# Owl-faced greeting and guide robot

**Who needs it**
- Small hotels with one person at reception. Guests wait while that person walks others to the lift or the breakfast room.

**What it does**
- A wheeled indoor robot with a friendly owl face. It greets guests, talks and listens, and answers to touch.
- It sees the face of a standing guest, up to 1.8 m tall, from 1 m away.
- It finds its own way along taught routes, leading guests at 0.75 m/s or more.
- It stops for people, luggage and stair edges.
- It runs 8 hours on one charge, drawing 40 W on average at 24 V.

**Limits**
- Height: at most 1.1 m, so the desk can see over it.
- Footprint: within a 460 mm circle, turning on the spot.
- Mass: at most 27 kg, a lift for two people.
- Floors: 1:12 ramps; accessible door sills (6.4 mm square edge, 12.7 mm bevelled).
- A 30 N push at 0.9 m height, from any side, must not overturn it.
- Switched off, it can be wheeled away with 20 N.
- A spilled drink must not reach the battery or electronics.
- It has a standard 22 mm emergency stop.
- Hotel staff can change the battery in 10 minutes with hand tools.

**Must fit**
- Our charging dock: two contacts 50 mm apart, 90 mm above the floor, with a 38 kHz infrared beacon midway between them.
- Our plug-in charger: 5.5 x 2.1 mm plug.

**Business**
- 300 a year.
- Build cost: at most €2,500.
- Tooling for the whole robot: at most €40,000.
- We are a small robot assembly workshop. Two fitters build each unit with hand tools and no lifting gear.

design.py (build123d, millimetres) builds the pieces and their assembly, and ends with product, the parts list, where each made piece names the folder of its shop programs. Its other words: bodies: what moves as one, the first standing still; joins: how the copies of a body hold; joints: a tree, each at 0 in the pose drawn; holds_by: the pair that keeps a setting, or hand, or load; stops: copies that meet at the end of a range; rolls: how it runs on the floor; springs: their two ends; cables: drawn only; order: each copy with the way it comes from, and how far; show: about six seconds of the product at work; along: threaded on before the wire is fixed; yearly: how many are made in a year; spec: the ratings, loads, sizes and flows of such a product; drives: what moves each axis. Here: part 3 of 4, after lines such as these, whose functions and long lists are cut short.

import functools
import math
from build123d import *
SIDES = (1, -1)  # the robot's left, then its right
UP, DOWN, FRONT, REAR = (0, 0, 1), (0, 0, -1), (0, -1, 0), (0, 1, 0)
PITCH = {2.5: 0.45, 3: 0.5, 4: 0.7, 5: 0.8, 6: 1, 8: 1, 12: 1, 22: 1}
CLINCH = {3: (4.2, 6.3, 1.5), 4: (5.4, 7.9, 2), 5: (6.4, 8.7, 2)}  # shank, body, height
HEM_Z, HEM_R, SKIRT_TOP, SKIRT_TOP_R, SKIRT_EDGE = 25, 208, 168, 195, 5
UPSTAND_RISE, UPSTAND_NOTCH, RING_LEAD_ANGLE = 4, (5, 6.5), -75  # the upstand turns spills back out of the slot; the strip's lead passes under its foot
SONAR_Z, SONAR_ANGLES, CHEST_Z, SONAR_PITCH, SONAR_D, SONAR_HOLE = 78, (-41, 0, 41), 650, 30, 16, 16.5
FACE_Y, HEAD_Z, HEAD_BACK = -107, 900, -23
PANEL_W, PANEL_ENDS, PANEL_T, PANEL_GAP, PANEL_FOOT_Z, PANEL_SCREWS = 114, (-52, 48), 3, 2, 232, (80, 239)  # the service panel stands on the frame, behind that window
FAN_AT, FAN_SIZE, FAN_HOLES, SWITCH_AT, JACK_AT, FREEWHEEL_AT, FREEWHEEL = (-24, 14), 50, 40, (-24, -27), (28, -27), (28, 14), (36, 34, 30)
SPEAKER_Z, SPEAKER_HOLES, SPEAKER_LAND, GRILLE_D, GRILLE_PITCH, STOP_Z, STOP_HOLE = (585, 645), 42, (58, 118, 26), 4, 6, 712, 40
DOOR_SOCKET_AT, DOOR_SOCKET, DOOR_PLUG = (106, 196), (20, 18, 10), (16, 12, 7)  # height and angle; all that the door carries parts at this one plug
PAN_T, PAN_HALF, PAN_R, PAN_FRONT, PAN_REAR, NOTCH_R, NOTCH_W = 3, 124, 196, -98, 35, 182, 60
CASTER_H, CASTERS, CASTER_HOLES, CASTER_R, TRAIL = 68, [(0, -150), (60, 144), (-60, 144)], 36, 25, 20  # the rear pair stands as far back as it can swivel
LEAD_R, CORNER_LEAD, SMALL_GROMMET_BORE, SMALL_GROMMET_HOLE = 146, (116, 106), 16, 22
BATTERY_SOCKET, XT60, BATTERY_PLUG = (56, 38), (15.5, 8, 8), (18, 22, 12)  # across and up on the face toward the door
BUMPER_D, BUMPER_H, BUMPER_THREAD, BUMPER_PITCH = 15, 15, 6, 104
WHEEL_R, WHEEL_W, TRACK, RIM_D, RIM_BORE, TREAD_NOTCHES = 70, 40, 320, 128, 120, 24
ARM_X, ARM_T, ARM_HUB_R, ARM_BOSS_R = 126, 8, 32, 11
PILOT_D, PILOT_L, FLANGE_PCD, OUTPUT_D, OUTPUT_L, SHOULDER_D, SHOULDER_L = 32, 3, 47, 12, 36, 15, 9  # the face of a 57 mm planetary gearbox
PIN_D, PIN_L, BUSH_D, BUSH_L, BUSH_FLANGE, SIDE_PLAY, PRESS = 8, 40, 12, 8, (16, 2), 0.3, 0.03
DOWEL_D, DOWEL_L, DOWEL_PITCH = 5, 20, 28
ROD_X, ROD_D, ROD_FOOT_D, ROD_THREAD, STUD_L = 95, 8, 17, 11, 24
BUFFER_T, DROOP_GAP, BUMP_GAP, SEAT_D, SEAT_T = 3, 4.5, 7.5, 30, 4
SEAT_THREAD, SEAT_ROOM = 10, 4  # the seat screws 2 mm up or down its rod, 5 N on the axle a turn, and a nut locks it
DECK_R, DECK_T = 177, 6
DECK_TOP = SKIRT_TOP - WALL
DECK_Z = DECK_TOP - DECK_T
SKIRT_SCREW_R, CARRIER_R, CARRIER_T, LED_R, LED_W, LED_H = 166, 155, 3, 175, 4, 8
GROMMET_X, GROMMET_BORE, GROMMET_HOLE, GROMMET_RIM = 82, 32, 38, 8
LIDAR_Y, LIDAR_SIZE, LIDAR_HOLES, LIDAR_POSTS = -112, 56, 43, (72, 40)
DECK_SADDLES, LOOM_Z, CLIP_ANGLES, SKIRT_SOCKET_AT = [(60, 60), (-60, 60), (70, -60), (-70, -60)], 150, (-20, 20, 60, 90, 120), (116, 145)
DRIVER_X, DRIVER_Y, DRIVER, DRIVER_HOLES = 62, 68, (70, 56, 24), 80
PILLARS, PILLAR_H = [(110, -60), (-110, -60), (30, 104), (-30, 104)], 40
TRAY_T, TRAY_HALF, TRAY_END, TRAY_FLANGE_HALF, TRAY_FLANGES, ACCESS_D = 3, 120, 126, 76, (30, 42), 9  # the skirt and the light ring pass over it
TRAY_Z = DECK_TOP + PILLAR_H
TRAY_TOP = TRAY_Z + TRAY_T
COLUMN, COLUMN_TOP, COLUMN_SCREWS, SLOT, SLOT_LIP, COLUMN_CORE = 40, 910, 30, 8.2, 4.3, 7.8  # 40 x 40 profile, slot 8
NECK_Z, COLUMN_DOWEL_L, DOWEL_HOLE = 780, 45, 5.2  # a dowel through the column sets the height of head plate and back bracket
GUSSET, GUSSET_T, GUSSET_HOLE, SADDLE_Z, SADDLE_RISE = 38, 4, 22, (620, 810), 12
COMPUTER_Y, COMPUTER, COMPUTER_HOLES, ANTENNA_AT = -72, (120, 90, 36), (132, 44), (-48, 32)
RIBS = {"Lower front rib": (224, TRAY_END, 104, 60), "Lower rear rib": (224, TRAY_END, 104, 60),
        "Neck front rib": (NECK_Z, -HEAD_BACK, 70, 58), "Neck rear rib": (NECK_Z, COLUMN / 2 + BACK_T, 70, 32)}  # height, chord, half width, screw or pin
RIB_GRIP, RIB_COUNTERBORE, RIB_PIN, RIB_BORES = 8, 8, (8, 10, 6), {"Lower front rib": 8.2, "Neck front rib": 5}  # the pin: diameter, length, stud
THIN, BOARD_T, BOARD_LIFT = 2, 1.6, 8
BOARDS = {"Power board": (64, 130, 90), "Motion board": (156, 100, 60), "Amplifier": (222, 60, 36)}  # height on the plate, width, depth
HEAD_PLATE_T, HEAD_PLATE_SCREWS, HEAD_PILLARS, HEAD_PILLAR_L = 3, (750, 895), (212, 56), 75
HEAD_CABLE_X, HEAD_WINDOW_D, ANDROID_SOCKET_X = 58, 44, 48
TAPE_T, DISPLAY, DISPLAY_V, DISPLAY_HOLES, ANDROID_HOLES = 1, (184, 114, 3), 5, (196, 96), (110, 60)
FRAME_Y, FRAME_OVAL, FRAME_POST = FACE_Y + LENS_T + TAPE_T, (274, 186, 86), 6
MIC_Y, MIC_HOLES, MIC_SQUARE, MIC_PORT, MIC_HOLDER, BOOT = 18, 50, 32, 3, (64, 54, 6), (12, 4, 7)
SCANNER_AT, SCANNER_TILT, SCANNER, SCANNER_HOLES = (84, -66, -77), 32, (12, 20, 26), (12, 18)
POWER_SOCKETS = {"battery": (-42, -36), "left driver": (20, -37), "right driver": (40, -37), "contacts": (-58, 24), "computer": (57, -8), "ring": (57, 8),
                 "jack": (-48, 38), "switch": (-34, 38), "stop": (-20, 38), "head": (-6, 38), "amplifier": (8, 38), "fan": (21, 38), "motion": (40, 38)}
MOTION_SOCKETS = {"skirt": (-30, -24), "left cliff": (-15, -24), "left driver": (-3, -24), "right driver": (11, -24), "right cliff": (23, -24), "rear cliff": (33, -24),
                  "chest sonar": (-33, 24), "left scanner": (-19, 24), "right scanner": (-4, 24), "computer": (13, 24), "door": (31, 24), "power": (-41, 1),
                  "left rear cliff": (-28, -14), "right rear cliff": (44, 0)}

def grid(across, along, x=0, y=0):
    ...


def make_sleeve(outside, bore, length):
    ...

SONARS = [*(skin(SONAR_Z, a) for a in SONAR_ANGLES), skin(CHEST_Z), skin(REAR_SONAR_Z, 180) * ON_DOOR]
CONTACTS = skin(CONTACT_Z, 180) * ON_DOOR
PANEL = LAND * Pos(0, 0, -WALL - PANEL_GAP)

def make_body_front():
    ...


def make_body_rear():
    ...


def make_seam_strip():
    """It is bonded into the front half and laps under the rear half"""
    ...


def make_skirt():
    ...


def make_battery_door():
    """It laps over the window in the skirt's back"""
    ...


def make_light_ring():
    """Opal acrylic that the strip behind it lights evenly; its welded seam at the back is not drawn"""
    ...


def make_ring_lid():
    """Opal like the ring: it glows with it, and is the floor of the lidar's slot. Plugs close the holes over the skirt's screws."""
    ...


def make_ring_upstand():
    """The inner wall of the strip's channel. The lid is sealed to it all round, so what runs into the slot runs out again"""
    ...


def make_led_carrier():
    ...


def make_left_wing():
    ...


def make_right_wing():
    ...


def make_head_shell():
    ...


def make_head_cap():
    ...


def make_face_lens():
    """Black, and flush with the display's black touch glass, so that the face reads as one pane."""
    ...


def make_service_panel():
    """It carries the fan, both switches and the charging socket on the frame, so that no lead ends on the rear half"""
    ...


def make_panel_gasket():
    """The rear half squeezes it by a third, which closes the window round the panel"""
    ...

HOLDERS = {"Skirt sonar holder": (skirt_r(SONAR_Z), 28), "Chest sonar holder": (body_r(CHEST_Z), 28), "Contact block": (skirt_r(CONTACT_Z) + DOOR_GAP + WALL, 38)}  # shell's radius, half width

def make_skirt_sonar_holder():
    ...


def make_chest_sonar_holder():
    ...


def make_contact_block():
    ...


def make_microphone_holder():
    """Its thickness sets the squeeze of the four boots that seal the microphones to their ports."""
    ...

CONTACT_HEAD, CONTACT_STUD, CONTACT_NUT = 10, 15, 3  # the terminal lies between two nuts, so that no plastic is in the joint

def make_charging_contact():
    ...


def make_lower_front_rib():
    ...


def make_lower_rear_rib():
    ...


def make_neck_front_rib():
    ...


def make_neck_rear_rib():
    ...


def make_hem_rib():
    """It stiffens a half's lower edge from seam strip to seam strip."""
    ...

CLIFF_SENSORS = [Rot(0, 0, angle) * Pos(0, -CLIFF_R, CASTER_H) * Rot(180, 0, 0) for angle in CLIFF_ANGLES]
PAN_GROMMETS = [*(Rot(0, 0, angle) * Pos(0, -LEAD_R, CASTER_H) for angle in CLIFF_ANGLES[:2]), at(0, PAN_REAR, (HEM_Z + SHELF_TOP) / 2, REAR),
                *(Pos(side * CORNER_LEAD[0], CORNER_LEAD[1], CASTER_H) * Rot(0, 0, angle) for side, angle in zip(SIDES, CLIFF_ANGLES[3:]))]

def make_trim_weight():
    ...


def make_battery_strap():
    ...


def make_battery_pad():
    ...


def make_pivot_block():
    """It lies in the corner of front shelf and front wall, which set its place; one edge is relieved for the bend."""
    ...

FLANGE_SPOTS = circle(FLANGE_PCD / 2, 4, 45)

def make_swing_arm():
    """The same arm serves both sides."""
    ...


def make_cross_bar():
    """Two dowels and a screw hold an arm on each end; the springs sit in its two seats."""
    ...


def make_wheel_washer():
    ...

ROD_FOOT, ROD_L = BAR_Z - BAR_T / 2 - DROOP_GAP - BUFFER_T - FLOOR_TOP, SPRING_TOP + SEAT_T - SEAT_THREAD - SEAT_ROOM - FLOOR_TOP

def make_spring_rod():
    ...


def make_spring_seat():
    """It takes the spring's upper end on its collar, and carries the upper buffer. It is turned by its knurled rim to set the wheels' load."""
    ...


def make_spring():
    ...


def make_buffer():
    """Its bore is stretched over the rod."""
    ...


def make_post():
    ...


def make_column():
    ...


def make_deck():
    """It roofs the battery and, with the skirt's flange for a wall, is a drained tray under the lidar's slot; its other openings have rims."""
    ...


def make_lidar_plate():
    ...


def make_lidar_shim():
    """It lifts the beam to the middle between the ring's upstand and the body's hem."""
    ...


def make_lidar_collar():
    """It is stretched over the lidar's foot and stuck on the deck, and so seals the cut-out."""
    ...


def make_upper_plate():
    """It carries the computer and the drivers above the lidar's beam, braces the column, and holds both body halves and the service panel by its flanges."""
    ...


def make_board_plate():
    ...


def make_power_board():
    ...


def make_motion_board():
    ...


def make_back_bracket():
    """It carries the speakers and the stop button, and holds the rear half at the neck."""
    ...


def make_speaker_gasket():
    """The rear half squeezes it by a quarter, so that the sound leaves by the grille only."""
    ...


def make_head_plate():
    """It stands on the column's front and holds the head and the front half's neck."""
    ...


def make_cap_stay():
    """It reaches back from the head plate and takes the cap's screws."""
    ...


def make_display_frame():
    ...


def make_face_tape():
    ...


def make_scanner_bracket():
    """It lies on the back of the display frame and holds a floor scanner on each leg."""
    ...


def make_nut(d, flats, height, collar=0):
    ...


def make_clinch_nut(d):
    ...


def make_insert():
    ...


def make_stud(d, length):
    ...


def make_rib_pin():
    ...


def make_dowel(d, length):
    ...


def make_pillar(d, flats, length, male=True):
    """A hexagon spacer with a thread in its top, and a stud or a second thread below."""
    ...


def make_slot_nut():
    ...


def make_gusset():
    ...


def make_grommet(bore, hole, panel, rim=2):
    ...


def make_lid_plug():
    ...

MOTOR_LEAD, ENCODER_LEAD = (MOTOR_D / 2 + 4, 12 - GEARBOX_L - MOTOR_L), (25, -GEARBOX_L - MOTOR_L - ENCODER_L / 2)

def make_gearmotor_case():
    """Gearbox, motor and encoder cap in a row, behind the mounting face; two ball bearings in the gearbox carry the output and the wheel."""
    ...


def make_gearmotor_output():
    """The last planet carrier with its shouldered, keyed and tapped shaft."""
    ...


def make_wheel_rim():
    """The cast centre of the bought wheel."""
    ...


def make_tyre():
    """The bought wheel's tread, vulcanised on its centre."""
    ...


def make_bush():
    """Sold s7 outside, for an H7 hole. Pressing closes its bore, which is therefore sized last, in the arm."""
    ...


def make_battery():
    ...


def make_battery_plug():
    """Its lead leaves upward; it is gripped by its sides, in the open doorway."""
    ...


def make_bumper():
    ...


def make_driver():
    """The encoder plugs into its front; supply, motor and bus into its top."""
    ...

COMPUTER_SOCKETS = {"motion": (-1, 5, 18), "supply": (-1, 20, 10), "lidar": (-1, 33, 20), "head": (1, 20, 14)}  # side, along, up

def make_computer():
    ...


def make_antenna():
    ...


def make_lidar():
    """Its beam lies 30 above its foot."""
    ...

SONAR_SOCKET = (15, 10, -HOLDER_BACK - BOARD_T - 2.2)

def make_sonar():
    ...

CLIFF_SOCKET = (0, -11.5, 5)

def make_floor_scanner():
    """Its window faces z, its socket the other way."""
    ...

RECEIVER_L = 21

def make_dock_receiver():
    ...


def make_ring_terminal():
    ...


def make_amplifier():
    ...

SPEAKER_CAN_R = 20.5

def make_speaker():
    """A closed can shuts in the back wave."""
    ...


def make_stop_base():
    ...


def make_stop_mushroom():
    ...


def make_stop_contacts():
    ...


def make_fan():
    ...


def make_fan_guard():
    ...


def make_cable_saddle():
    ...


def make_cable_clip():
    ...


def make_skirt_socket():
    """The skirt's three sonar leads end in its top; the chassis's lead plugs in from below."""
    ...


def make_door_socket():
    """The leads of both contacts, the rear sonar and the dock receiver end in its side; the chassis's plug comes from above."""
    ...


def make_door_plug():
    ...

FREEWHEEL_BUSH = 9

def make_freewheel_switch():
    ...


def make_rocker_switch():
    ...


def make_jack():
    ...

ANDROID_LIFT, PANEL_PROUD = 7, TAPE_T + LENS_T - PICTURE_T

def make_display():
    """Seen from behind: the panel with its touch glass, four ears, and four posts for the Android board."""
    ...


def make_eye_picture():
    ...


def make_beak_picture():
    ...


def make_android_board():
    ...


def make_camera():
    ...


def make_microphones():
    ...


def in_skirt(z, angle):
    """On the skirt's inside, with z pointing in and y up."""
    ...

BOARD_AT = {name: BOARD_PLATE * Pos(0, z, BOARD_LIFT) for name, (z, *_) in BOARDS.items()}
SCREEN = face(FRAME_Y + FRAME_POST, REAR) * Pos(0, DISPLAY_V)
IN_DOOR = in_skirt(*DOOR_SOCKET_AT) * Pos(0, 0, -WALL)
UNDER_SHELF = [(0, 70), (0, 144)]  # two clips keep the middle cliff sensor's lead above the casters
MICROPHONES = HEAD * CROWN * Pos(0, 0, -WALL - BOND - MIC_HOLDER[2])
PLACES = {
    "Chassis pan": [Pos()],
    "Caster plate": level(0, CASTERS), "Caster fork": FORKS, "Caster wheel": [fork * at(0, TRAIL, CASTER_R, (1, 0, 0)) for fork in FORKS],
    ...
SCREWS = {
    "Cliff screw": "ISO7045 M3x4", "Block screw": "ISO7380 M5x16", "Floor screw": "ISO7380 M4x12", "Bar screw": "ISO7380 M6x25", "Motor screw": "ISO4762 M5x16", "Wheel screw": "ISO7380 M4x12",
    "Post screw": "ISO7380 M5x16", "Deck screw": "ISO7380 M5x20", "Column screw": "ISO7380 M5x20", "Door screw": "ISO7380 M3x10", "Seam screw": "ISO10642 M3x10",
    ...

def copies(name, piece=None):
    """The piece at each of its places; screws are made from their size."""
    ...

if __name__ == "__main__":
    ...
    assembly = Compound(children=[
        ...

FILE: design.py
        *copies("Pan grommet", make_grommet(SMALL_GROMMET_BORE, SMALL_GROMMET_HOLE, PAN_T)),  # Pan grommet
        *copies("Trim weight", make_trim_weight()),  # Trim weight
        *copies("Trim screw"),  # Trim screw
        *copies("Pivot block", make_pivot_block()),  # Pivot block
        *copies("Block screw"),  # Block screw
        *copies("Pivot pin", make_dowel(PIN_D, PIN_L)),  # Pivot pin
        *copies("Spring rod", make_spring_rod()),  # Spring rod
        *copies("Floor screw"),  # Floor screw
        *copies("Buffer", make_buffer()),  # Buffer
        *copies("Spring", make_spring()),  # Spring
        *copies("Spring seat", make_spring_seat()),  # Spring seat
        *copies("Spring nut", make_nut(6, 10, 5.2, 1.8)),  # Spring nut
        *copies("Cross bar", make_cross_bar()),  # Cross bar
        *copies("Bar dowel", make_dowel(DOWEL_D, DOWEL_L)),  # Bar dowel
        *copies("Bar screw"),  # Bar screw
        *copies("Swing arm", make_swing_arm()),  # Swing arm
        *copies("Pivot bush", make_bush()),  # Pivot bush
        *copies("Gearmotor", make_gearmotor_case()),  # Gearmotor
        *copies("Gearmotor output", make_gearmotor_output()),  # Gearmotor output
        *copies("Motor screw"),  # Motor screw
        *copies("Wheel rim", make_wheel_rim()),  # Wheel rim
        *copies("Tyre", make_tyre()),  # Tyre
        *copies("Wheel washer", make_wheel_washer()),  # Wheel washer
        *copies("Wheel screw"),  # Wheel screw
        *copies("Battery", make_battery()),  # Battery
        *copies("Battery plug", make_battery_plug()),  # Battery plug
        *copies("Battery stop", make_bumper()),  # Battery stop
        *copies("Battery pad", make_battery_pad()),  # Battery pad
        *copies("Battery strap", make_battery_strap()),  # Battery strap
        *copies("Strap stud", make_stud(4, 12)),  # Strap stud
        *copies("Strap nut", make_nut(4, 7, 3.2, 1.8)),  # Strap nut
        *copies("Post", make_post()),  # Post
        *copies("Post screw"),  # Post screw
        *copies("Deck screw"),  # Deck screw
        *copies("Deck", make_deck()),  # Deck
        *copies("Deck grommet", make_grommet(GROMMET_BORE, GROMMET_HOLE, DECK_T, GROMMET_RIM)),  # Deck grommet
        *copies("Column", make_column()),  # Column
        *copies("Column screw"),  # Column screw
        *copies("Column dowel", make_dowel(DOWEL_D, COLUMN_DOWEL_L)),  # Column dowel
        *copies("Lidar plate", make_lidar_plate()),  # Lidar plate
        *copies("Lidar", make_lidar()),  # Lidar
        *copies("Lidar shim", make_lidar_shim()),  # Lidar shim
        *copies("Lidar collar", make_lidar_collar()),  # Lidar collar
        *copies("Lidar screw"),  # Lidar screw
        *copies("Lidar plate screw"),  # Lidar plate screw
        *copies("Motor driver", make_driver()),  # Motor driver
        *copies("Driver screw"),  # Driver screw
        *copies("Driver clinch nut", make_clinch_nut(4)),  # Driver clinch nut
        *copies("Deck pillar", make_pillar(4, 7, PILLAR_H)),  # Deck pillar
        *copies("Pillar screw"),  # Pillar screw
        *copies("Skirt", make_skirt()),  # Skirt
        *copies("Skirt sonar holder", make_skirt_sonar_holder()),  # Skirt sonar holder
        *copies("Chest sonar holder", make_chest_sonar_holder()),  # Chest sonar holder
        *copies("Sonar", make_sonar()),  # Sonar
        *copies("Sonar screw"),  # Sonar screw
        *copies("Cable clip", make_cable_clip()),  # Cable clip
        *copies("Skirt socket", make_skirt_socket()),  # Skirt socket
        *copies("Battery door", make_battery_door()),  # Battery door
        *copies("Door screw"),  # Door screw
        *copies("Door nut", make_clinch_nut(3)),  # Door nut
        *copies("Door socket", make_door_socket()),  # Door socket
        *copies("Door plug", make_door_plug()),  # Door plug
        *copies("Dock receiver", make_dock_receiver()),  # Dock receiver
        *copies("Receiver nut", make_nut(8, 13, 4)),  # Receiver nut
        *copies("Contact block", make_contact_block()),  # Contact block
        *copies("Charging contact", make_charging_contact()),  # Charging contact
        *copies("Ring terminal", make_ring_terminal()),  # Ring terminal
        *copies("Contact nut", make_nut(6, 10, CONTACT_NUT)),  # Contact nut
        *copies("LED carrier", make_led_carrier()),  # LED carrier
        *copies("LED strip", make_sleeve(2 * LED_R, 2 * (LED_R - LED_W), LED_H)),  # LED strip
        *copies("Light ring", make_light_ring()),  # Light ring
        *copies("Ring lid", make_ring_lid()),  # Ring lid
        *copies("Ring upstand", make_ring_upstand()),  # Ring upstand
        *copies("Lid plug", make_lid_plug()),  # Lid plug
        *copies("Skirt screw"),  # Skirt screw
        *copies("Upper plate", make_upper_plate()),  # Upper plate
        *copies("Plate grommet", make_grommet(GROMMET_BORE, GROMMET_HOLE, TRAY_T)),  # Plate grommet
        *copies("Gusset clinch nut", make_clinch_nut(5)),  # Gusset clinch nut
        *copies("Computer", make_computer()),  # Computer
        *copies("Computer screw"),  # Computer screw
        *copies("Computer clinch nut", make_clinch_nut(4)),  # Computer clinch nut
        *copies("Antenna", make_antenna()),  # Antenna
        *copies("Gusset", make_gusset()),  # Gusset
        *copies("Gusset screw"),  # Gusset screw
        *copies("Slot nut", make_slot_nut()),  # Slot nut
        *copies("Slot screw"),  # Slot screw
        *copies("Board plate", make_board_plate()),  # Board plate
        *copies("Board standoff", make_sleeve(CLINCH[3][0], 3, BOARD_LIFT)),  # Board standoff
        *copies("Board screw"),  # Board screw
        *copies("Power board", make_power_board()),  # Power board
        *copies("Motion board", make_motion_board()),  # Motion board
        *copies("Amplifier", make_amplifier()),  # Amplifier
        *copies("Back bracket", make_back_bracket()),  # Back bracket

        *copies("Speaker", make_speaker()),  # Speaker
        *copies("Speaker gasket", make_speaker_gasket()),  # Speaker gasket
        *copies("Speaker clinch nut", make_clinch_nut(3)),  # Speaker clinch nut
        *copies("Speaker screw"),  # Speaker screw
        *copies("Stop base", make_stop_base()),  # Stop base
        *copies("Stop mushroom", make_stop_mushroom()),  # Stop mushroom
        *copies("Stop contacts", make_stop_contacts()),  # Stop contacts
        *copies("Shell clinch nut", make_clinch_nut(4)),  # Shell clinch nut
        *copies("Body front", make_body_front()),  # Body front
        *copies("Body rear", make_body_rear()),  # Body rear
        *copies("Hem rib", make_hem_rib()),  # Hem rib
        *copies("Seam strip", make_seam_strip()),  # Seam strip
        *copies("Seam screw"),  # Seam screw
        *copies("Seam nut", make_clinch_nut(3)),  # Seam nut
        *copies("Lower front rib", make_lower_front_rib()),  # Lower front rib
        *copies("Lower rear rib", make_lower_rear_rib()),  # Lower rear rib
        *copies("Neck front rib", make_neck_front_rib()),  # Neck front rib
        *copies("Neck rear rib", make_neck_rear_rib()),  # Neck rear rib
        *copies("Rib pin", make_rib_pin()),  # Rib pin
        *copies("Rib insert", make_insert()),  # Rib insert
        *copies("Front screw"),  # Front screw
        *copies("Rear screw"),  # Rear screw
        *copies("Left wing", make_left_wing()),  # Left wing
        *copies("Right wing", make_right_wing()),  # Right wing
        *copies("Wing screw"),  # Wing screw
        *copies("Service panel", make_service_panel()),  # Service panel
        *copies("Panel clinch nut", make_clinch_nut(4)),  # Panel clinch nut
        *copies("Panel screw"),  # Panel screw
        *copies("Panel gasket", make_panel_gasket()),  # Panel gasket
        *copies("Fan", make_fan()),  # Fan
        *copies("Fan screw"),  # Fan screw
        *copies("Fan nut", make_nut(3, 5.5, 2.4, 1.6)),  # Fan nut
        *copies("Fan guard", make_fan_guard()),  # Fan guard
        *copies("Cable saddle", make_cable_saddle()),  # Cable saddle
        *copies("Main switch", make_rocker_switch()),  # Main switch
        *copies("Charging socket", make_jack()),  # Charging socket
        *copies("Socket nut", make_nut(8, 13, 4)),  # Socket nut
        *copies("Freewheel switch", make_freewheel_switch()),  # Freewheel switch
        *copies("Freewheel nut", make_nut(12, 14, 3)),  # Freewheel nut
        *copies("Head plate", make_head_plate()),  # Head plate
        *copies("Head grommet", make_grommet(GROMMET_BORE, GROMMET_HOLE, HEAD_PLATE_T)),  # Head grommet
        *copies("Stay stud", make_stud(4, 12)),  # Stay stud
        *copies("Stay nut", make_nut(4, 7, 3.2, 1.8)),  # Stay nut
        *copies("Cap stay", make_cap_stay()),  # Cap stay
        *copies("Microphone holder", make_microphone_holder()),  # Microphone holder
        *copies("Microphone array", make_microphones()),  # Microphone array
        *copies("Microphone boot", make_sleeve(*BOOT)),  # Microphone boot
        *copies("Microphone screw"),  # Microphone screw
        *copies("Cap clinch nut", make_clinch_nut(4)),  # Cap clinch nut
        *copies("Cap screw"),  # Cap screw
        *copies("Head shell", make_head_shell()),  # Head shell
        *copies("Head cap", make_head_cap()),  # Head cap
        *copies("Display frame", make_display_frame()),  # Display frame
        *copies("Frame standoff", make_sleeve(CLINCH[3][0], 3, FRAME_POST)),  # Frame standoff
        *copies("Frame stud", make_stud(4, 10)),  # Frame stud
        *copies("Scanner bracket", make_scanner_bracket()),  # Scanner bracket
        *copies("Bracket nut", make_nut(4, 7, 3.2, 1.8)),  # Bracket nut
        *copies("Floor scanner", make_floor_scanner()),  # Floor scanner
        *copies("Scanner screw"),  # Scanner screw
        *copies("Scanner clinch nut", make_clinch_nut(3)),  # Scanner clinch nut
        *copies("Head pillar", make_pillar(4, 7, HEAD_PILLAR_L, male=False)),  # Head pillar
        *copies("Head screw"),  # Head screw
        *copies("Display", make_display()),  # Display
        *copies("Eye picture", make_eye_picture()),  # Eye picture
        *copies("Beak picture", make_beak_picture()),  # Beak picture
        *copies("Display screw"),  # Display screw
        *copies("Android board", make_android_board()),  # Android board
        *copies("Android screw"),  # Android screw
        *copies("Camera", make_camera()),  # Camera
        *copies("Camera screw"),  # Camera screw
        *copies("Face tape", make_face_tape()),  # Face tape
        *copies("Face lens", make_face_lens()),  # Face lens
    ])


# ---------------------------------------------------------------- the product

def each(name, *numbers):
    """The names of a piece's copies: all of them, or those with these numbers."""
    return [f"{name}-{n}" for n in numbers or range(1, len(PLACES[name]) + 1)]


def share(name, k):
    """The copies that belong to the left (0) or the right (1) drive."""
    names = each(name)
    return names[k * len(names) // 2:(k + 1) * len(names) // 2]


def made(material, finish, **words):
    return {"material": material, "finish": finish, **words}


def bought(name, finish=None, grams=None, *threads, **words):
    given = {"finish": finish, "grams": grams, "threads": [t for some in threads for t in some]}
    return {"bought": name, **{key: value for key, value in given.items() if value}, **words}


def threads(d, spots, start, end, male=False):
    return [{"male": male, "d": d, "pitch": PITCH[d], "from": [x, y, start], "to": [x, y, end]} for x, y in spots]


MIDDLE = [(0, 0)]
WHITE, BLUE, CYAN = "white paint", "#78a8d4 paint", "#7ff5f5 plastic"
SHEET, BAR, PROFILE, STEEL, STAINLESS = "aluminium 5052-H32", "aluminium 6061-T6", "aluminium 6063-T6", "mild steel S235", "stainless steel 303"
GEARMOTOR = "brushless geared servo motor 24 V 60 W, 25:1, with encoder, 12 mm keyed shaft for 400 N radial"
WHEEL, LCD = "drive wheel 140 x 40, rubber on aluminium, bore 12 with keyway", "LCD touch display 8 inch 1280 x 800 with bonded cover glass, 3 W"
CASTER, STOP_BUTTON = "swivel castor 50 mm, polyurethane, 30 kg", "emergency stop button 22 mm, latching, normally closed, 24 V 3 A"

MADE = {
    **{name: made("ABS", WHITE) for name in ("Body front", "Body rear", "Skirt", "Battery door", "Head shell")}, "Service panel": made(SHEET, WHITE),
    **{name: made("ABS", BLUE) for name in ("Head cap", "Left wing", "Right wing")},
    "Light ring": made("acrylic", CYAN), "Ring lid": made("acrylic", CYAN), "Ring upstand": made("acrylic", CYAN), "Face lens": made("acrylic", "black plastic"),
    **{name: made("foam", "black foam") for name in ("Face tape", "Battery pad", "Speaker gasket", "Panel gasket")}, "Buffer": made("rubber NR", "black rubber"),
    **{name: made("ABS", "white plastic") for name in (*RIBS, *HOLDERS, "Hem rib", "Seam strip", "Microphone holder", "LED carrier")},
    "Charging contact": made("brass C360", "nickel"), "Lidar collar": made("rubber EPDM", "black rubber"), "Trim weight": made(STEEL, "zinc steel"),
    "Chassis pan": made(STEEL, "dark grey paint"), "Battery strap": made(STEEL, "zinc steel"), "Wheel washer": made(STEEL, "zinc steel"),
    **{name: made(BAR, "aluminium") for name in ("Pivot block", "Swing arm", "Cross bar", "Deck")},
    "Spring seat": made(BAR, "aluminium", threads=threads(6, MIDDLE, SEAT_T, SEAT_T - SEAT_THREAD)),
    "Spring rod": made(STAINLESS, "stainless steel", threads=threads(6, MIDDLE, ROD_L + STUD_L, ROD_L + 2, True)),
    "Spring": made("spring steel", "blackened steel"), "Post": made(PROFILE, "aluminium"), "Column": made(PROFILE, "aluminium"),
    **{name: made(SHEET, "aluminium") for name in ("Lidar plate", "Lidar shim", "Upper plate", "Board plate", "Back bracket", "Head plate", "Cap stay", "Display frame", "Scanner bracket")},
    "Power board": made("FR4", "green plastic"), "Motion board": made("FR4", "green plastic"),
}

BOUGHT = {
    **{name: bought(size) for name, size in SCREWS.items()},
    "Gearmotor": bought(GEARMOTOR, "black paint", 1150, threads(5, FLANGE_SPOTS, 0, -12)), "Gearmotor output": bought(GEARMOTOR, "steel", 110, threads(4, MIDDLE, OUTPUT_L, OUTPUT_L - 12)),
    "Wheel rim": bought(WHEEL, "aluminium", 390, material="aluminium A380"), "Tyre": bought(WHEEL, "black rubber", 110, material="rubber"),
    "Pivot pin": bought("ISO2338 8x40"), "Bar dowel": bought("ISO2338 5x20"), "Column dowel": bought("ISO2338 5x45"),
    "Pivot bush": bought("flanged sintered bronze bush 8x12x8", "bronze", 5, material="sintered bronze"),
    "Caster plate": bought(CASTER, "zinc steel", 65), "Caster fork": bought(CASTER, "zinc steel", 70), "Caster wheel": bought(CASTER, "black rubber", 45),
    "Spring nut": bought("ISO7040 M6"), "Caster nut": bought("ISO7040 M5"), "Strap nut": bought("ISO10511 M4"), "Stay nut": bought("ISO10511 M4"), "Fan nut": bought("ISO10511 M3"),
    "Bracket nut": bought("ISO10511 M4"), "Contact nut": bought("ISO4035 M6"), "Socket nut": bought("ISO4035 M8x1"), "Receiver nut": bought("ISO4035 M8x1"),
    "Gusset clinch nut": bought("CLINCH M5"), "Shell clinch nut": bought("CLINCH M4"), "Cap clinch nut": bought("CLINCH M4"), "Computer clinch nut": bought("CLINCH M4"),
    "Driver clinch nut": bought("CLINCH M4"), "Panel clinch nut": bought("CLINCH M4"), "Speaker clinch nut": bought("CLINCH M3"), "Scanner clinch nut": bought("CLINCH M3"),
    **{name: bought("knurled broaching nut M3 for plastics", "steel", 0.4, threads(3, MIDDLE, 1.5, -0.9), material=STAINLESS) for name in ("Door nut", "Seam nut")},
    "Board standoff": bought("STANDOFF M3x8"), "Frame standoff": bought("STANDOFF M3x6"), "Rib pin": bought("tapered locating pin 8 x 10 with M4 stud", "zinc steel", 4, threads(4, MIDDLE, 0, -RIB_PIN[2], True), material=STEEL),
    "Caster stud": bought("STUD M5x15"), "Strap stud": bought("STUD M4x12"), "Stay stud": bought("STUD M4x12"), "Frame stud": bought("STUD M4x10"), "Rib insert": bought("INSERT M4x8"),
    "Deck pillar": bought("hexagon spacer M4x40, male and female", "zinc steel", 12, threads(4, MIDDLE, 0, -6, True), threads(4, MIDDLE, PILLAR_H, PILLAR_H - 12), material=STEEL),
    "Head pillar": bought("hexagon spacer M4x75, female", "aluminium", 7, threads(4, MIDDLE, 0, 12), threads(4, MIDDLE, HEAD_PILLAR_L, HEAD_PILLAR_L - 12), material=BAR),
    "Slot nut": bought("T-slot nut M5 with spring ball, slot 8", "zinc steel", 9, threads(5, MIDDLE, -1, -9.5), material=STEEL),
    "Gusset": bought("corner bracket for 40 mm profile", "aluminium", 30, material="aluminium A380"),
    "Deck grommet": bought("sleeve grommet 32 x 38, panel 6, with an 8 mm collar", "black rubber", 8, material="rubber"), "Plate grommet": bought("grommet 32 x 38, panel 3", "black rubber", 4, material="rubber"),
    "Head grommet": bought("grommet 32 x 38, panel 3", "black rubber", 4, material="rubber"), "Pan grommet": bought("grommet 16 x 22, panel 3", "black rubber", 2, material="rubber"),
    "Battery": bought("lithium battery pack 24 V 15 Ah with protection board and thermistor", "#2a5caa plastic", 2400),
    "Battery plug": bought("XT60 plug, angled", "#e8c41a plastic", 8), "Lid plug": bought("blanking plug for a 9 mm hole, translucent", CYAN, 0.4, material="silicone"),
    "Door socket": bought("keyed 7-way socket, 8 A, on an adhesive base", "black plastic", 5), "Door plug": bought("keyed 7-way plug, 8 A", "black plastic", 4),
    "Battery stop": bought("rubber bumper 15 x 15 with M4 stud", "black rubber", 5, threads(4, MIDDLE, 0, -BUMPER_THREAD, True)),
    "Motor driver": bought("brushless servo driver 24 V 10 A, RS-485, with enable input and dynamic brake", "black paint", 140),
    "Computer": bought("navigation computer 12 V 10 W in a finned case, with inertial sensor", "dark grey paint", 450, threads(6, [ANTENNA_AT], COMPUTER[2], COMPUTER[2] - 8)),
    "Antenna": bought("Wi-Fi stub antenna", "black plastic", 8, threads(6, MIDDLE, 0, -6, True)),
    "Lidar": bought("lidar scanner 360 degrees, 12 m, 5 V 1.2 W", "black plastic", 110, threads(2.5, grid(LIDAR_HOLES, LIDAR_HOLES), 0, 6)),
    "Sonar": bought("ultrasonic sensor with two 16 mm heads, 5 V", "black plastic", 10), "Cliff sensor": bought("infrared distance sensor 4 to 30 cm, 5 V", "black plastic", 4),
    "Floor scanner": bought("time-of-flight distance sensor, 8 x 8 zones over 45 degrees, 4 m, 15 Hz, RS-485, 5 V 0.6 W", "black plastic", 12),
    "Dock receiver": bought("infrared beacon receiver 38 kHz in an M8 barrel, 5 V", "black plastic", 4, threads(8, MIDDLE, 0, -RECEIVER_L, True)),
    "Skirt socket": bought("keyed 8-way socket on an adhesive base", "black plastic", 4), "Cable clip": bought("self-adhesive flat cable clip, 11 mm", "white plastic", 0.6, material="PA6"),
    "Ring terminal": bought("crimp ring terminal M6", "tin", 1, material="copper"), "LED strip": bought("side-bending silicone LED strip 4 x 8, 24 V 5 W, cyan, 1.09 m", CYAN, 45),
    "Amplifier": bought("class D amplifier module 12 V 2 x 5 W", "#1f4fa0 plastic", 25), "Speaker": bought("speaker 50 mm 8 ohm 5 W in a closed back can", "black plastic", 95),
    "Stop base": bought(STOP_BUTTON, "#e8c41a plastic", 20, threads(22, MIDDLE, 0, -14, True)), "Stop mushroom": bought(STOP_BUTTON, "#c0281e plastic", 12),
    "Stop contacts": bought("contact block with ring nut for a 22 mm button, normally closed", "black plastic", 25, threads(22, MIDDLE, 0, -14)),
    "Fan": bought("fan 50 x 10, 12 V 1 W", "black plastic", 18), "Main switch": bought("SWITCH rocker"), "Charging socket": bought("JACK 5.5x2.1"),
    "Freewheel switch": bought("toggle switch, four poles on-off, 30 V 15 A, M12 bush", "black plastic", 55, threads(12, MIDDLE, 0, FREEWHEEL_BUSH, True)),
    "Freewheel nut": bought("panel nut M12 x 1", "nickel", 1.4, threads(12, MIDDLE, 0, 3), material="brass C360"),
    "Fan guard": bought("wire finger guard 50 mm", "zinc steel", 4, material=STEEL), "Cable saddle": bought("self-adhesive cable saddle, 18 mm", "white plastic", 2, material="PA6"),
    "Display": bought(LCD, "black plastic", 320, threads(3, grid(*ANDROID_HOLES), ANDROID_LIFT, ANDROID_LIFT - 6)),
    "Eye picture": bought(LCD, "#3cc3d6 plastic", 0.1), "Beak picture": bought(LCD, "#dcd22a plastic", 0.1),
    "Android board": bought("Android computer board 12 V 6 W with heat sink", "#1c6b3c plastic", 95), "Camera": bought("USB camera module, 2 megapixels, cone pinhole lens, 90 degree field upright", "black plastic", 6),
    "Microphone array": bought("USB microphone array, four microphones", "#1c6b3c plastic", 14), "Microphone boot": bought("self-adhesive rubber microphone boot 12 x 4 x 7", "black rubber", 0.8, material="rubber EPDM"),
}

SIDE_NAMES, CASTER_NAMES = ("left", "right"), ("front", "left rear", "right rear")
ON_CRADLE = ("Cross bar", "Bar dowel", "Bar screw", "Swing arm", "Pivot bush", "Gearmotor", "Motor screw")
ON_WHEEL = ("Gearmotor output", "Wheel rim", "Tyre", "Wheel washer", "Wheel screw")


def joined(name, host, how, *numbers):
    """Each copy with its host; where the host has copies too, they are shared out evenly."""
    names, hosts = each(name, *numbers), each(host)
    return [[copy, hosts[k * len(hosts) // len(names)], how] for k, copy in enumerate(names)]


JOINS = [
    *joined("Pivot bush", "Swing arm", "press"), *joined("Pivot pin", "Pivot block", "press"), *joined("Bar dowel", "Cross bar", "press"), *joined("Column dowel", "Column", "press"),
    *joined("Buffer", "Spring rod", "glue", 1, 2), *joined("Buffer", "Spring seat", "glue", 3, 4), *joined("Battery pad", "Battery strap", "glue"),
    *joined("Caster stud", "Chassis pan", "press"), *joined("Strap stud", "Chassis pan", "press"),
    *joined("Cable saddle", "Column", "glue", 1, 2, 3, 4), *joined("Cable saddle", "Deck", "glue", 5, 6, 7, 8), *joined("Lidar collar", "Deck", "glue"),
    *joined("Cable clip", "Skirt", "glue", 1, 2, 3, 4, 5), *joined("Cable clip", "Chassis pan", "glue", 6, 7), *joined("Skirt socket", "Skirt", "glue"),
    *joined("Door socket", "Battery door", "glue"), *joined("Door plug", "Door socket", "press"), *joined("Battery plug", "Battery", "press"),
    *joined("Pan grommet", "Chassis pan", "snap"), *joined("Deck grommet", "Deck", "snap"), *joined("Plate grommet", "Upper plate", "snap"), *joined("Head grommet", "Head plate", "snap"),
    *[join for name in ("Gusset clinch nut", "Computer clinch nut", "Driver clinch nut", "Panel clinch nut") for join in joined(name, "Upper plate", "press")], *joined("Board standoff", "Board plate", "press"),
    *joined("Shell clinch nut", "Upper plate", "press", 1, 2, 3, 4), *joined("Shell clinch nut", "Back bracket", "press", 5, 6), *joined("Speaker clinch nut", "Back bracket", "press"),
    *joined("Stay stud", "Head plate", "press"), *joined("Cap clinch nut", "Cap stay", "press"), *joined("Scanner clinch nut", "Scanner bracket", "press"),
    *joined("Frame standoff", "Display frame", "press"), *joined("Frame stud", "Display frame", "press"),
    *joined("Door nut", "Skirt", "press"), *joined("Seam nut", "Seam strip", "press"),
    *joined("Rib insert", "Neck front rib", "press"), *joined("Main switch", "Service panel", "snap"), *joined("Panel gasket", "Service panel", "glue"),
    *[join for name in RIBS for join in joined(name, "Body front" if "front" in name else "Body rear", "glue")],
    *joined("Hem rib", "Body front", "glue", 1), *joined("Hem rib", "Body rear", "glue", 2), *joined("Seam strip", "Body front", "glue"),
    *joined("Skirt sonar holder", "Skirt", "glue", 1, 2, 3), *joined("Skirt sonar holder", "Battery door", "glue", 4), *joined("Contact block", "Battery door", "glue"),
    *joined("Chest sonar holder", "Body front", "glue"), *joined("Speaker gasket", "Speaker", "glue"), *joined("Microphone holder", "Head cap", "glue"), *joined("Microphone boot", "Microphone array", "glue"),
    *joined("LED strip", "LED carrier", "glue"), *joined("Light ring", "LED carrier", "glue"), *joined("Ring lid", "Light ring", "glue"),
    *joined("Ring upstand", "LED carrier", "glue"), *joined("Ring lid", "Ring upstand", "glue"), *joined("Lid plug", "Ring lid", "snap"),
    *joined("Face tape", "Display frame", "glue"), *joined("Face lens", "Face tape", "glue"),
]


def put(names, way=UP, travel=40):
    return [{"put": each(names) if isinstance(names, str) else names, "from": list(way), "travel": travel}]


def fit(names, travel=25, sign=1):
    """Each copy comes in along its own axis; those that point one way go in together."""
    ways = {}
    for copy in each(names) if isinstance(names, str) else names:
        name, _, number = copy.rpartition("-")
        ways.setdefault(tuple(round(sign * v, 4) for v in Plane(PLACES[name][int(number) - 1]).z_dir), []).append(copy)
    return [step for way, some in ways.items() for step in put(some, way, travel)]


def unit(name, first, *steps, way=UP, travel=150):
    """Built aside on its first pieces, then put in as one."""
    return [{"group": name, "steps": [{"put": each(first) if isinstance(first, str) else first}, *[step for some in steps for step in some]]}, *put([f"@{name}"], way, travel)]


def drive_steps(k):
    """The arm, with its bush and gearmotor, slides onto its pin and the bar's dowels; then the wheel goes on."""
    out, inward, own = (SIDES[k], 0, 0), (-SIDES[k], 0, 0), functools.partial(share, k=k)
    arm = unit(f"{SIDE_NAMES[k]} drive", own("Swing arm"), fit(own("Pivot bush")), put(own("Gearmotor") + own("Gearmotor output"), inward, 50), fit(own("Motor screw")), way=out, travel=120)
    return arm + fit(own("Bar screw"), 30) + put(own("Wheel rim") + own("Tyre"), out) + put(own("Wheel washer"), out) + fit(own("Wheel screw"))


def sonar_steps(*numbers):
    return fit(each("Sonar", *numbers), sign=-1) + fit(each("Sonar screw", *[2 * n - k for n in numbers for k in (1, 0)]))


# Battery: the door (four screws) comes 130 mm off on its loop and parts at one plug. The pack's own plug then faces the hand; with it pulled
#   and two rubber stops turned out, the pack slides out. The skirt's plug is in reach there too. The door's plug goes in last, with the door held at the window.
# Body: no lead ends on the rear half, which opens boards, fuses, drivers, speakers and plugs.
# Head: the face is plugged 130 mm ahead of its seat, and its leads' loops are drawn back through the head plate before the cap, plugged likewise, goes on.
# With the head's shell, the front half and the service panel off as well, light ring and skirt lift away over the wired frame.
ORDER = [
    {"put": each("Chassis pan")},
    *fit("Caster stud", sign=-1), *fit("Strap stud", sign=-1), *fit("Pan grommet"), *put("Pivot block", DOWN, 50), *fit("Block screw"), *fit("Pivot pin", 45),
    *put("Spring rod"), *fit("Floor screw"), *put("Post"), *fit("Post screw"), *fit("Cliff sensor"), *fit("Cliff screw"), *fit(each("Cable clip", 6, 7)), *put("Trim weight"), *fit("Trim screw"),
    *[step for n in (1, 2, 3) for step in put([f"Caster {part}-{n}" for part in ("plate", "fork", "wheel")], DOWN)], *fit("Caster nut", 70), *fit(each("Battery stop", 3, 4)),
    *put(each("Buffer", 1, 2), travel=80), *unit("bar", "Cross bar", fit("Bar dowel"), travel=70), *drive_steps(0), *drive_steps(1),
    *put(each("Buffer", 3, 4), travel=55), *put("Spring", travel=70), *put("Spring seat", travel=50), *fit("Spring nut"),
    *unit("strap", "Battery strap", put(each("Battery pad", 1, 2), DOWN, 70), fit(each("Battery pad", 3, 4))), *fit("Strap nut"),
    *unit("deck", "Deck", put("Column"), fit("Column screw"), fit("Deck grommet"), fit("Deck pillar"), fit(each("Cable saddle", 5, 6, 7, 8)),
          unit("lidar", "Lidar plate", put("Lidar shim"), put("Lidar"), fit("Lidar screw"), way=DOWN, travel=50), fit("Lidar plate screw"), put("Lidar collar", travel=45)), *fit("Deck screw"),
    *unit("upper plate", "Upper plate", fit("Gusset clinch nut"), fit("Computer clinch nut"), fit("Driver clinch nut"), fit(each("Shell clinch nut", 1, 2, 3, 4)), fit("Panel clinch nut"),
          fit("Rib pin"), fit("Plate grommet"), put("Motor driver"), fit("Driver screw"), put("Computer"), fit("Computer screw"), fit("Antenna"), travel=730),
    *fit("Pillar screw"), *put("Slot nut", travel=710), *fit("Column dowel", 50), *put("Gusset"), *fit("Gusset screw"), *fit(each("Slot screw", 1, 2)), *fit(each("Cable saddle", 1, 2, 3, 4)),
    *unit("boards", "Board plate", fit("Board standoff", sign=-1), fit([f"{name}-1" for name in BOARDS]), fit("Board screw"), way=REAR, travel=60), *fit(each("Slot screw", 3, 4)),
    *unit("back bracket", "Back bracket", fit("Speaker clinch nut"), fit(each("Shell clinch nut", 5, 6)), fit("Speaker", 45), fit("Speaker screw"), fit("Speaker gasket"),
          fit(["Stop base-1", "Stop mushroom-1"]), fit("Stop contacts", sign=-1), way=REAR, travel=60), *fit(each("Slot screw", 5, 6)),
    *unit("head plate", "Head plate", fit("Stay stud", sign=-1), fit("Head grommet"), way=FRONT, travel=30), *fit(each("Slot screw", 7, 8)),
    *unit("stay", "Cap stay", fit("Cap clinch nut"), way=REAR, travel=30), *fit("Stay nut", 12),
    *unit("skirt", "Skirt", fit("Door nut"), fit(each("Skirt sonar holder", 1, 2, 3), sign=-1), sonar_steps(1, 2, 3), fit(each("Cable clip", 1, 2, 3, 4, 5)), fit("Skirt socket"), travel=930),
    *unit("light", "LED carrier", put("LED strip"), put("Light ring"), put("Ring upstand"), put("Ring lid"), travel=790), *fit("Skirt screw"), *fit("Lid plug"),
    *unit("panel", "Service panel", fit("Fan", sign=-1), fit("Fan screw"), fit("Fan guard"), fit("Fan nut"), fit("Main switch"), fit("Charging socket"), fit("Socket nut"),
          fit("Freewheel switch", 30, -1), fit("Freewheel nut"), fit("Panel gasket"), way=REAR, travel=60), *fit("Panel screw", 40),
    *put("Battery", REAR, 160), {"put": each("Battery stop", 1, 2), "path": [[0, 0, 8], [0, 40, 0]]}, *fit("Battery plug", 30),
    *unit("door", "Battery door", fit(each("Skirt sonar holder", 4), sign=-1), sonar_steps(5), fit("Contact block", sign=-1), fit("Dock receiver"), fit("Receiver nut"),
          fit("Charging contact", 30), fit(each("Contact nut", 1, 2)), fit("Ring terminal"), fit(each("Contact nut", 3, 4)),
          fit("Door socket"), put("Door plug", Plane(IN_DOOR).y_dir, 25), way=REAR, travel=50), *fit("Door screw"),
    *unit("front half", "Body front", put(["Hem rib-1", "Lower front rib-1", "Neck front rib-1"], REAR, 200), fit("Rib insert"), put("Seam strip", REAR), fit("Seam nut"),
          fit("Chest sonar holder", sign=-1), sonar_steps(4), fit("Left wing"), fit("Right wing"), fit("Wing screw"), way=FRONT, travel=220), *fit("Front screw", 100),
    *unit("rear half", "Body rear", put(["Hem rib-2", "Lower rear rib-1", "Neck rear rib-1"], FRONT, 200), way=REAR, travel=220), *fit("Rear screw", 70), *fit("Seam screw"),
    *put("Head shell", FRONT, 100),
    *unit("face", "Display frame", fit("Frame standoff", sign=-1), fit("Frame stud", sign=-1), put(each("Display") + each("Eye picture") + each("Beak picture"), REAR, 25), fit("Display screw"),
          fit("Android board"), fit("Android screw"), fit("Camera"), fit("Camera screw"), fit("Head pillar"),
          unit("scanners", "Scanner bracket", fit("Scanner clinch nut"), put("Floor scanner", DOWN), fit("Scanner screw"), way=REAR, travel=20), fit("Bracket nut"),
          fit("Face tape"), fit("Face lens"), way=FRONT, travel=90), *fit("Head screw"),
    *unit("cap", "Head cap", fit("Microphone holder", sign=-1), unit("microphones", "Microphone array", fit("Microphone boot"), way=-Plane(MICROPHONES).z_dir, travel=20), fit("Microphone screw"), way=REAR),
    *fit("Cap screw"),
]


def cable(d, finish, *stops, starts_on="frame"):
    """Stops are (point, heading); a bare point heads from the stop before it to the one after."""
    points = [Vector(stop[0] if len(stop) == 2 else stop) for stop in stops]
    ways = [Vector(stop[1]) if len(stop) == 2 else (points[k + 1] - points[k]).normalized() + (points[k] - points[k - 1]).normalized() for k, stop in enumerate(stops)]
    return {"d": d, "finish": finish, "through": [[starts_on if k == 0 else "frame", [round(v, 1) for v in point], [round(v, 3) for v in way.normalized()]] for k, (point, way) in enumerate(zip(points, ways))]}


def port(place, point, way):
    """A stop given in a part's own coordinates."""
    spot = (place * Pos(point)).position
    return spot, (place * Pos(Vector(point) + Vector(way))).position - spot


def back(stop):
    return stop[0], -Vector(stop[1])


def power(name):
    return port(BOARD_AT["Power board"], (*POWER_SOCKETS[name], BOARD_T), UP)


def motion(name):
    return port(BOARD_AT["Motion board"], (*MOTION_SOCKETS[name], BOARD_T), UP)


def amplifier(u, v):
    return port(BOARD_AT["Amplifier"], (17 * u, 7 * v, BOARD_T + 7), UP)


def downward(socket, side, dx, y, out=26):
    """From a board's socket, round the plate's edge, into one lane of the upper grommet."""
    start, x = socket[0], side * (GROMMET_X + dx)
    over = [(start.X + side * min(out, abs(x - start.X) / 2), start.Y + out, start.Z - 4), (side, 0, -0.4)]
    along = [((x, start.Y + out - 8, max(start.Z - 60, 290)), (0, -0.2, -1))] if start.Z > 320 else []
    return [socket, over, *along, ((x + side * 2, y / 2 + 28, 242), (0, -0.8, -0.7)), ((x, y, TRAY_TOP + 3), DOWN)]


def below(socket, side, dx, y, out=26):
    """On through the deck's grommet."""
    return [*downward(socket, side, dx, y, out), ((side * (GROMMET_X + dx), y, DECK_Z - 3), DOWN)]


def saddle(k, dx, dz, way):
    """Through one of the saddles under the deck."""
    return (DECK_SADDLES[k][0] + dx, DECK_SADDLES[k][1], DECK_Z - SADDLE_RISE + dz), way


def to_rear(socket, k, dx, y, out, lane):
    """Down through both grommets, then back through a saddle under the deck."""
    s = SIDES[k]
    return [*below(socket, s, dx, y, out), ((s * (GROMMET_X + dx - 4), y + 22, 128), (-s * 0.3, 1, 0)), saddle(k, *lane, REAR)]


def door_loop(dz, u):
    """The service loop lies flat over the battery's strap, and ends in the door's plug."""
    z = DECK_Z - SADDLE_RISE + dz
    return [((-36, 88, z), (1, 0, 0)), ((10, 88, z), (1, 0, 0)), ((32, 110, z), REAR), ((10, 132, z), (-1, 0, 0)), ((-30, 132, z), (-1, 0, 0)), ((u - 52, 156, 143), REAR),
            port(PLACES["Door plug"][0], (u, DOOR_PLUG[1], 0), FRONT)]


def door_lead(d, finish, v, w, *stops):
    """From a part on the door, behind the pack, into the side of the door's socket."""
    return cable(d, finish, *stops, port(IN_DOOR, (DOOR_SOCKET[0] / 2, v, w), (-1, 0, 0)))


def through_head_plate(side, dx, dz):
    x, z = side * (HEAD_CABLE_X + dx), HEAD_Z + dz
    return [((x, 2 - COLUMN / 2, z), FRONT), ((x, HEAD_BACK - 6, z), FRONT)]


def android(side, dx, dz):
    return (side * (ANDROID_SOCKET_X + dx), FRAME_Y + FRAME_POST + ANDROID_LIFT + BOARD_T + 10, HEAD_Z + dz), FRONT


def to_head(side, dx, y, lane, dz):
    """Up through the saddles on the column, round a service loop inside the cap, and forward through the head plate."""
    rise, x = side * (COLUMN / 2 + SADDLE_RISE + dx), side * (HEAD_CABLE_X + lane)
    return [((rise, y, SADDLE_Z[0] - 10), UP), ((rise, y, SADDLE_Z[1] + 6), UP), (((rise + x) / 2, 28, 842), (side * 0.4, 1, 0.2)), ((x, 52, 852), (0, 1, 0.5)), ((x, 80, 892), UP),
            ((x, 48, 928), FRONT), *through_head_plate(side, lane, dz)]


def driver(side, dx):
    return (side * (GROMMET_X + dx), DRIVER_Y - DRIVER[1] / 2 - 4, TRAY_TOP + DRIVER[2] / 2), REAR


def driver_top(side, dx):
    return (side * (DRIVER_X + dx), DRIVER_Y + DRIVER[1] / 2 - 8, TRAY_TOP + DRIVER[2] + 6), DOWN


def freewheel(side, depth):
    """Into the underside of the freewheel switch."""
    return port(PLACES["Freewheel switch"][0], (-side * 11, -FREEWHEEL[1] / 2, -depth), (0, 1, 0.4))


def computer(name):
    side, y, z = COMPUTER_SOCKETS[name]
    return (side * (COMPUTER[0] / 2 - 2), COMPUTER_Y + y, TRAY_TOP + z), (-side, 0, 0)


def sonar(k):
    return port(SONARS[k], SONAR_SOCKET, FRONT)


def cliff(k):
    """Through the pan's grommet to the sensor's socket; the middle rear one's lead runs in its clips."""
    grommet = port(PAN_GROMMETS[k], (0, 0, PAN_T / 2), UP if k == 2 else (0, -0.9, -1))
    return [grommet, *[((x, y, CASTER_H - 3.3), REAR) for x, y in UNDER_SHELF if k == 2], port(CLIFF_SENSORS[k], CLIFF_SOCKET, REAR)]


def skirt_lead(k):
    """From a sonar up to the clips, and round the skirt's left side to its socket."""
    v, start = 3.4 * (1 - k), SONAR_ANGLES[k] + 14
    run = [port(in_skirt(LOOM_Z, angle), (0, v, 3.3), (-1, 0, 0)) for angle in sorted({*CLIP_ANGLES, 0, 40, 75, 105, 132}) if angle > start]
    return cable(3, SIGNAL, back(sonar(k)), *run, port(PLACES["Skirt socket"][0], (-v, 12, 5), FRONT))


def side_cables(k):
    s, name = SIDES[k], SIDE_NAMES[k]

    def lead(d, finish, gland, dx, y, *end):
        """It loops forward over the motor, which gives the cradle its slack."""
        x, lane = s * (ARM_X + gland[1]), s * (GROMMET_X + dx)
        return cable(d, finish, ((x, 0, WHEEL_R + gland[0]), UP), ((x - s * 2, -25, 132), FRONT), (((x + lane) / 2 - s, -45, 126), (s, 0, -0.3)), ((lane, -24, 119), REAR),
                     ((lane, y, DECK_Z - 6), UP), ((lane, y, TRAY_TOP - 8), UP), *end, starts_on="cradle")
    over_driver = [((s * 103, 46, 240), (0, 1, 0.2)), ((s * 80, 106, 252), (-s, 0.3, 0)), ((s * 32 - 28, 112, 258), (-s, 0, 0.3))]
    across_back = [((24, 92, 274), (1, -0.2, 0))] if s > 0 else []
    return [lead(6, POWER, MOTOR_LEAD, -2, 5, *over_driver, freewheel(s, 16)), lead(4, SIGNAL, ENCODER_LEAD, -9, 3, driver(s, -9)),
            cable(6, POWER, back(freewheel(s, 25)), *across_back, driver_top(s, 0)),
            cable(5, POWER, power(f"{name} driver"), ((s * 30, 66, 268), (s, 0.7, 0)), driver_top(s, -14)),
            cable(3, SIGNAL, motion(f"{name} driver"), ((s * 36, 72, 356), (s, 0.5, -0.8)), ((s * 74, 86, 290), DOWN), driver_top(s, 14)),
            cable(3, SIGNAL, *below(motion(f"{name} cliff"), s, 12, -3, 24), ((s * 88, -26, 138), (-s * 0.5, -1, 0)), saddle(2 + k, 0, 0, FRONT), (s * 48, -112, 122), *cliff(k)),
            cable(3, SIGNAL, *to_rear(motion(f"{name} rear cliff"), k, 10, 6, 30, (s * 5, -5)), ((s * 88, 94, 136), (s, 0.6, -0.8)), ((s * 104, 100, 100), DOWN), *cliff(3 + k)),
            cable(3, SIGNAL, motion(f"{name} scanner"), ((s * 38, 56, 440), (s * 0.3, 0, 1)), (s * 54, 24, 520), *to_head(s, 3, -4, 7, -4),
                  ((s * 80, -40, 880), (s * 0.3, 0, -1)), port(PLACES["Floor scanner"][k], (0, 0, -SCANNER[2] - 3), UP))]


# Supply rails
#   Battery, 24 V 15 Ah: through a 15 A blade fuse on the power board. Contacts and socket each charge it through a 5 A fuse and a diode of their own, so the idle one is dead:
#     a 2k2 bleeder on each takes its diode's leakage, and each has its own sense line to the motion board.
#   Motor rail, 24 V, 7.6 A rated and 15 A peak: through the 16 A relay to both drivers; a resistor fills their capacitors before the relay closes.
#     The stop button, like the main switch, takes away both drivers' enable at once, and a second later the relay's hold; the computers stay on.
#     Two phases of each motor pass through the freewheel switch on the service panel. Opened, it frees both wheels and needs no supply; the drives then can't pull.
#   Switched rail, 24 V 2 A: through a 3 A time-lag fuse and the main switch to the stop circuit, the LED strip and both converters.
#   12 V 2.2 A: navigation computer (and the lidar by USB), Android board (and touch display, camera and microphones), amplifier, fan.
#   5 V 0.6 A: motion board, five sonars, five cliff sensors, two floor scanners, dock receiver.
# Each motor's phases and encoder go to its own driver. The motion board commands both and polls the scanners by RS-485, reads sonars, cliff sensors, dock receiver,
# stop button and motor rail, blocks driving while the cord is in, allows only a slow start forward off the dock, and dims the ring.
# It starts the drives at 1 m/s2, and holds them to 0.25 m/s in reverse or without a scanner's reading.
# Each lead ends in a keyed plug, and plugs that differ in job or voltage differ in series or pin count. Only the door's and the battery's plugs are drawn
POWER, SIGNAL = "#b0281e rubber", "grey rubber"
CABLES = [
    *side_cables(0), *side_cables(1), *[skirt_lead(k) for k in range(3)],
    cable(6, POWER, *to_rear(power("battery"), 0, -6, -8, 24, (-4, 3)), ((84, 96, 151), (1, 0.2, 0)), ((118, 120, 150), REAR), ((92, 142, 147), (-1, 0, 0)), ((58, 165, 143), (-0.2, 1, -0.3)),
          port(PLACES["Battery plug"][0], (0, BATTERY_PLUG[1] / 2, BATTERY_PLUG[2] / 2), FRONT)),
    cable(4.5, POWER, *to_rear(power("contacts"), 1, 3, -11, 36, (3, 4)), *door_loop(4, 4)), cable(3.5, SIGNAL, *to_rear(motion("door"), 1, 9, -9, 18, (3, -2)), *door_loop(-2, -4)),
    door_lead(2.5, POWER, 3, 7, port(PLACES["Ring terminal"][1], (0, 16, 2), REAR), ((12, 178, 115), (-1, 0, 0)), ((-24, 178, 115), (-1, 0, 0))),
    door_lead(2.5, POWER, 7, 3, port(PLACES["Ring terminal"][0], (0, 16, 2), REAR)),
    door_lead(3, SIGNAL, 7, 8, back(sonar(4)), ((-24, 180, 140), (-1, 0, 0)), ((-34, 182, 126), DOWN)),
    door_lead(2.5, SIGNAL, -2, 7, port(CONTACTS, (0, 0, -RECEIVER_L), DOWN), ((-9, 176.5, 92), (-1, 0, 0.4)), ((-28, 178, 101), (-1, 0.2, 0.2))),
    cable(5, SIGNAL, *to_rear(motion("skirt"), 0, 7, -8, 18, (-1, -4)), ((88, 112, 141), (0.6, 1, -0.4)), ((94, 130, 100), DOWN), ((104, 146, 82), (0.5, 0.85, 0)),
          port(PLACES["Skirt socket"][0], (0, -10, 5.5), REAR)),
    cable(3, SIGNAL, *below(motion("rear cliff"), -1, -3, -12, 34), ((-56, -44, 138), (1, -0.5, -0.3)), ((-4, -24, 110), (0.2, 0.5, -1)), ((0, 8, 54), (0, 1, -0.6)), *cliff(2)),

    cable(3, SIGNAL, motion("chest sonar"), ((46, 48, 438), UP), (60, 20, 520), (48, -30, 640), (24, -52, 690), sonar(3)),
    cable(3, SIGNAL, motion("computer"), ((-40, 56, 408), (-1, 0, -0.5)), (-104, 20, 340), (-102, -42, 267), ((-84, -64, 237), (0.6, -0.2, -0.7)), computer("motion")),
    cable(4, POWER, power("computer"), ((-76, 46, 288), (-1, 0, -0.4)), (-106, 10, 262), ((-90, -44, 231), (0.5, -0.7, -0.4)), computer("supply")),
    cable(3, SIGNAL, ((0, LIDAR_Y + LIDAR_SIZE / 2, DECK_TOP + 11), REAR), (-30, -50, 176), (-60, -20, 179), ((-72, -5, TRAY_Z - 3), UP), ((-74, -10, 224), (-0.1, -0.8, 0.6)), ((-78, -28, 230), FRONT), computer("lidar")),
    cable(3, POWER, *downward(power("ring"), -1, 4, 10, 22), ((-106, 4, 179), (-1, -0.6, -0.1)),
          *[port(Rot(0, 0, RING_LEAD_ANGLE), (0, -radius, SKIRT_TOP + CARRIER_T + LED_H / 2), FRONT) for radius in (CARRIER_R - 5, LED_R - LED_W)]),
    cable(4.5, POWER, power("motion"), ((-22, 50, 356), (1, 0, 0.8)), ((22, 54, 384), (1, 0, 0.4)), back(motion("power"))),
    cable(3.5, POWER, power("jack"), (30, 72, 322), (-6, 100, 284), port(PANEL, (*JACK_AT, -13), UP)),
    cable(4, POWER, power("switch"), (42, 70, 322), (36, 92, 286), port(PANEL, (*SWITCH_AT, -17), UP)),
    cable(2, POWER, power("fan"), (-8, 66, 344), (18, 88, 322), port(PANEL, (*FAN_AT, -PANEL_T - 10), UP)),
    cable(3, POWER, power("amplifier"), ((-10, 68, 378), UP), ((-16, 64, 428), (0, -0.2, 1)), back(amplifier(1, -1))),
    cable(3.5, POWER, power("stop"), ((24, 70, 380), UP), (52, 56, 500), ((50, 40, 560), UP), ((46, 40, STOP_Z - 30), UP), ((15, 38, STOP_Z), (-1, 0, 0))),
    cable(4, POWER, power("head"), ((10, 74, 384), UP), (48, 50, 490), *to_head(1, 3, 4, 1, -4), android(1, 3, -3)),
    cable(5, SIGNAL, back(computer("head")), ((84, -48, 249), UP), (62, -20, 380), (48, -8, 500), *to_head(1, -3, -2, -6, 3), android(1, -3, 2)),
    cable(3, SIGNAL, amplifier(-1, -1), ((-8, 62, 470), (-1, 0, 0.7)), (-48, 40, 515), *to_head(-1, -3, 2, -4, -3), android(-1, -3, -3)),
    *[cable(2.5, SIGNAL, amplifier(-s, 1), ((s * 24, 52, 485), (s * 0.4, 0, 1)), ((s * 43, 52, 540), UP), ((s * 43, 52, z - 26), UP), ((s * SPEAKER_CAN_R, 52, z), (-s, 0, 0))) for s, z in zip(SIDES, SPEAKER_Z)],
    cable(3, SIGNAL, port(MICROPHONES, (0, -22, -BOARD_T - 4), DOWN), ((24, 0, 946), (1, 0, 0)), ((56, 30, 946), REAR), ((16, 64, 942), (-1, 0, 0)), ((-40, 60, 942), (-1, -0.3, 0)), ((-62, 20, 928), (0, -1, -0.7)),
          *through_head_plate(-1, 2, 8), android(-1, 3, 3)),
    cable(2.5, SIGNAL, port(PLACES["Camera"][0], (0, 0, BOARD_T), UP), ((0, -66, 958), DOWN), port(PLACES["Android board"][0], (0, 28, BOARD_T), DOWN)),
    cable(0.5, SIGNAL, port(PLACES["Android board"][0], (0, -28, BOARD_T), UP), ((0, -70, 868), DOWN), port(SCREEN, (0, -46, 1), DOWN)),
]

WHEELS = [[f"{name} wheel", f"Tyre-{n}"] for n, name in enumerate(SIDE_NAMES, 1)] + [[f"{name} caster wheel", f"Caster wheel-{n}"] for n, name in enumerate(CASTER_NAMES, 1)]
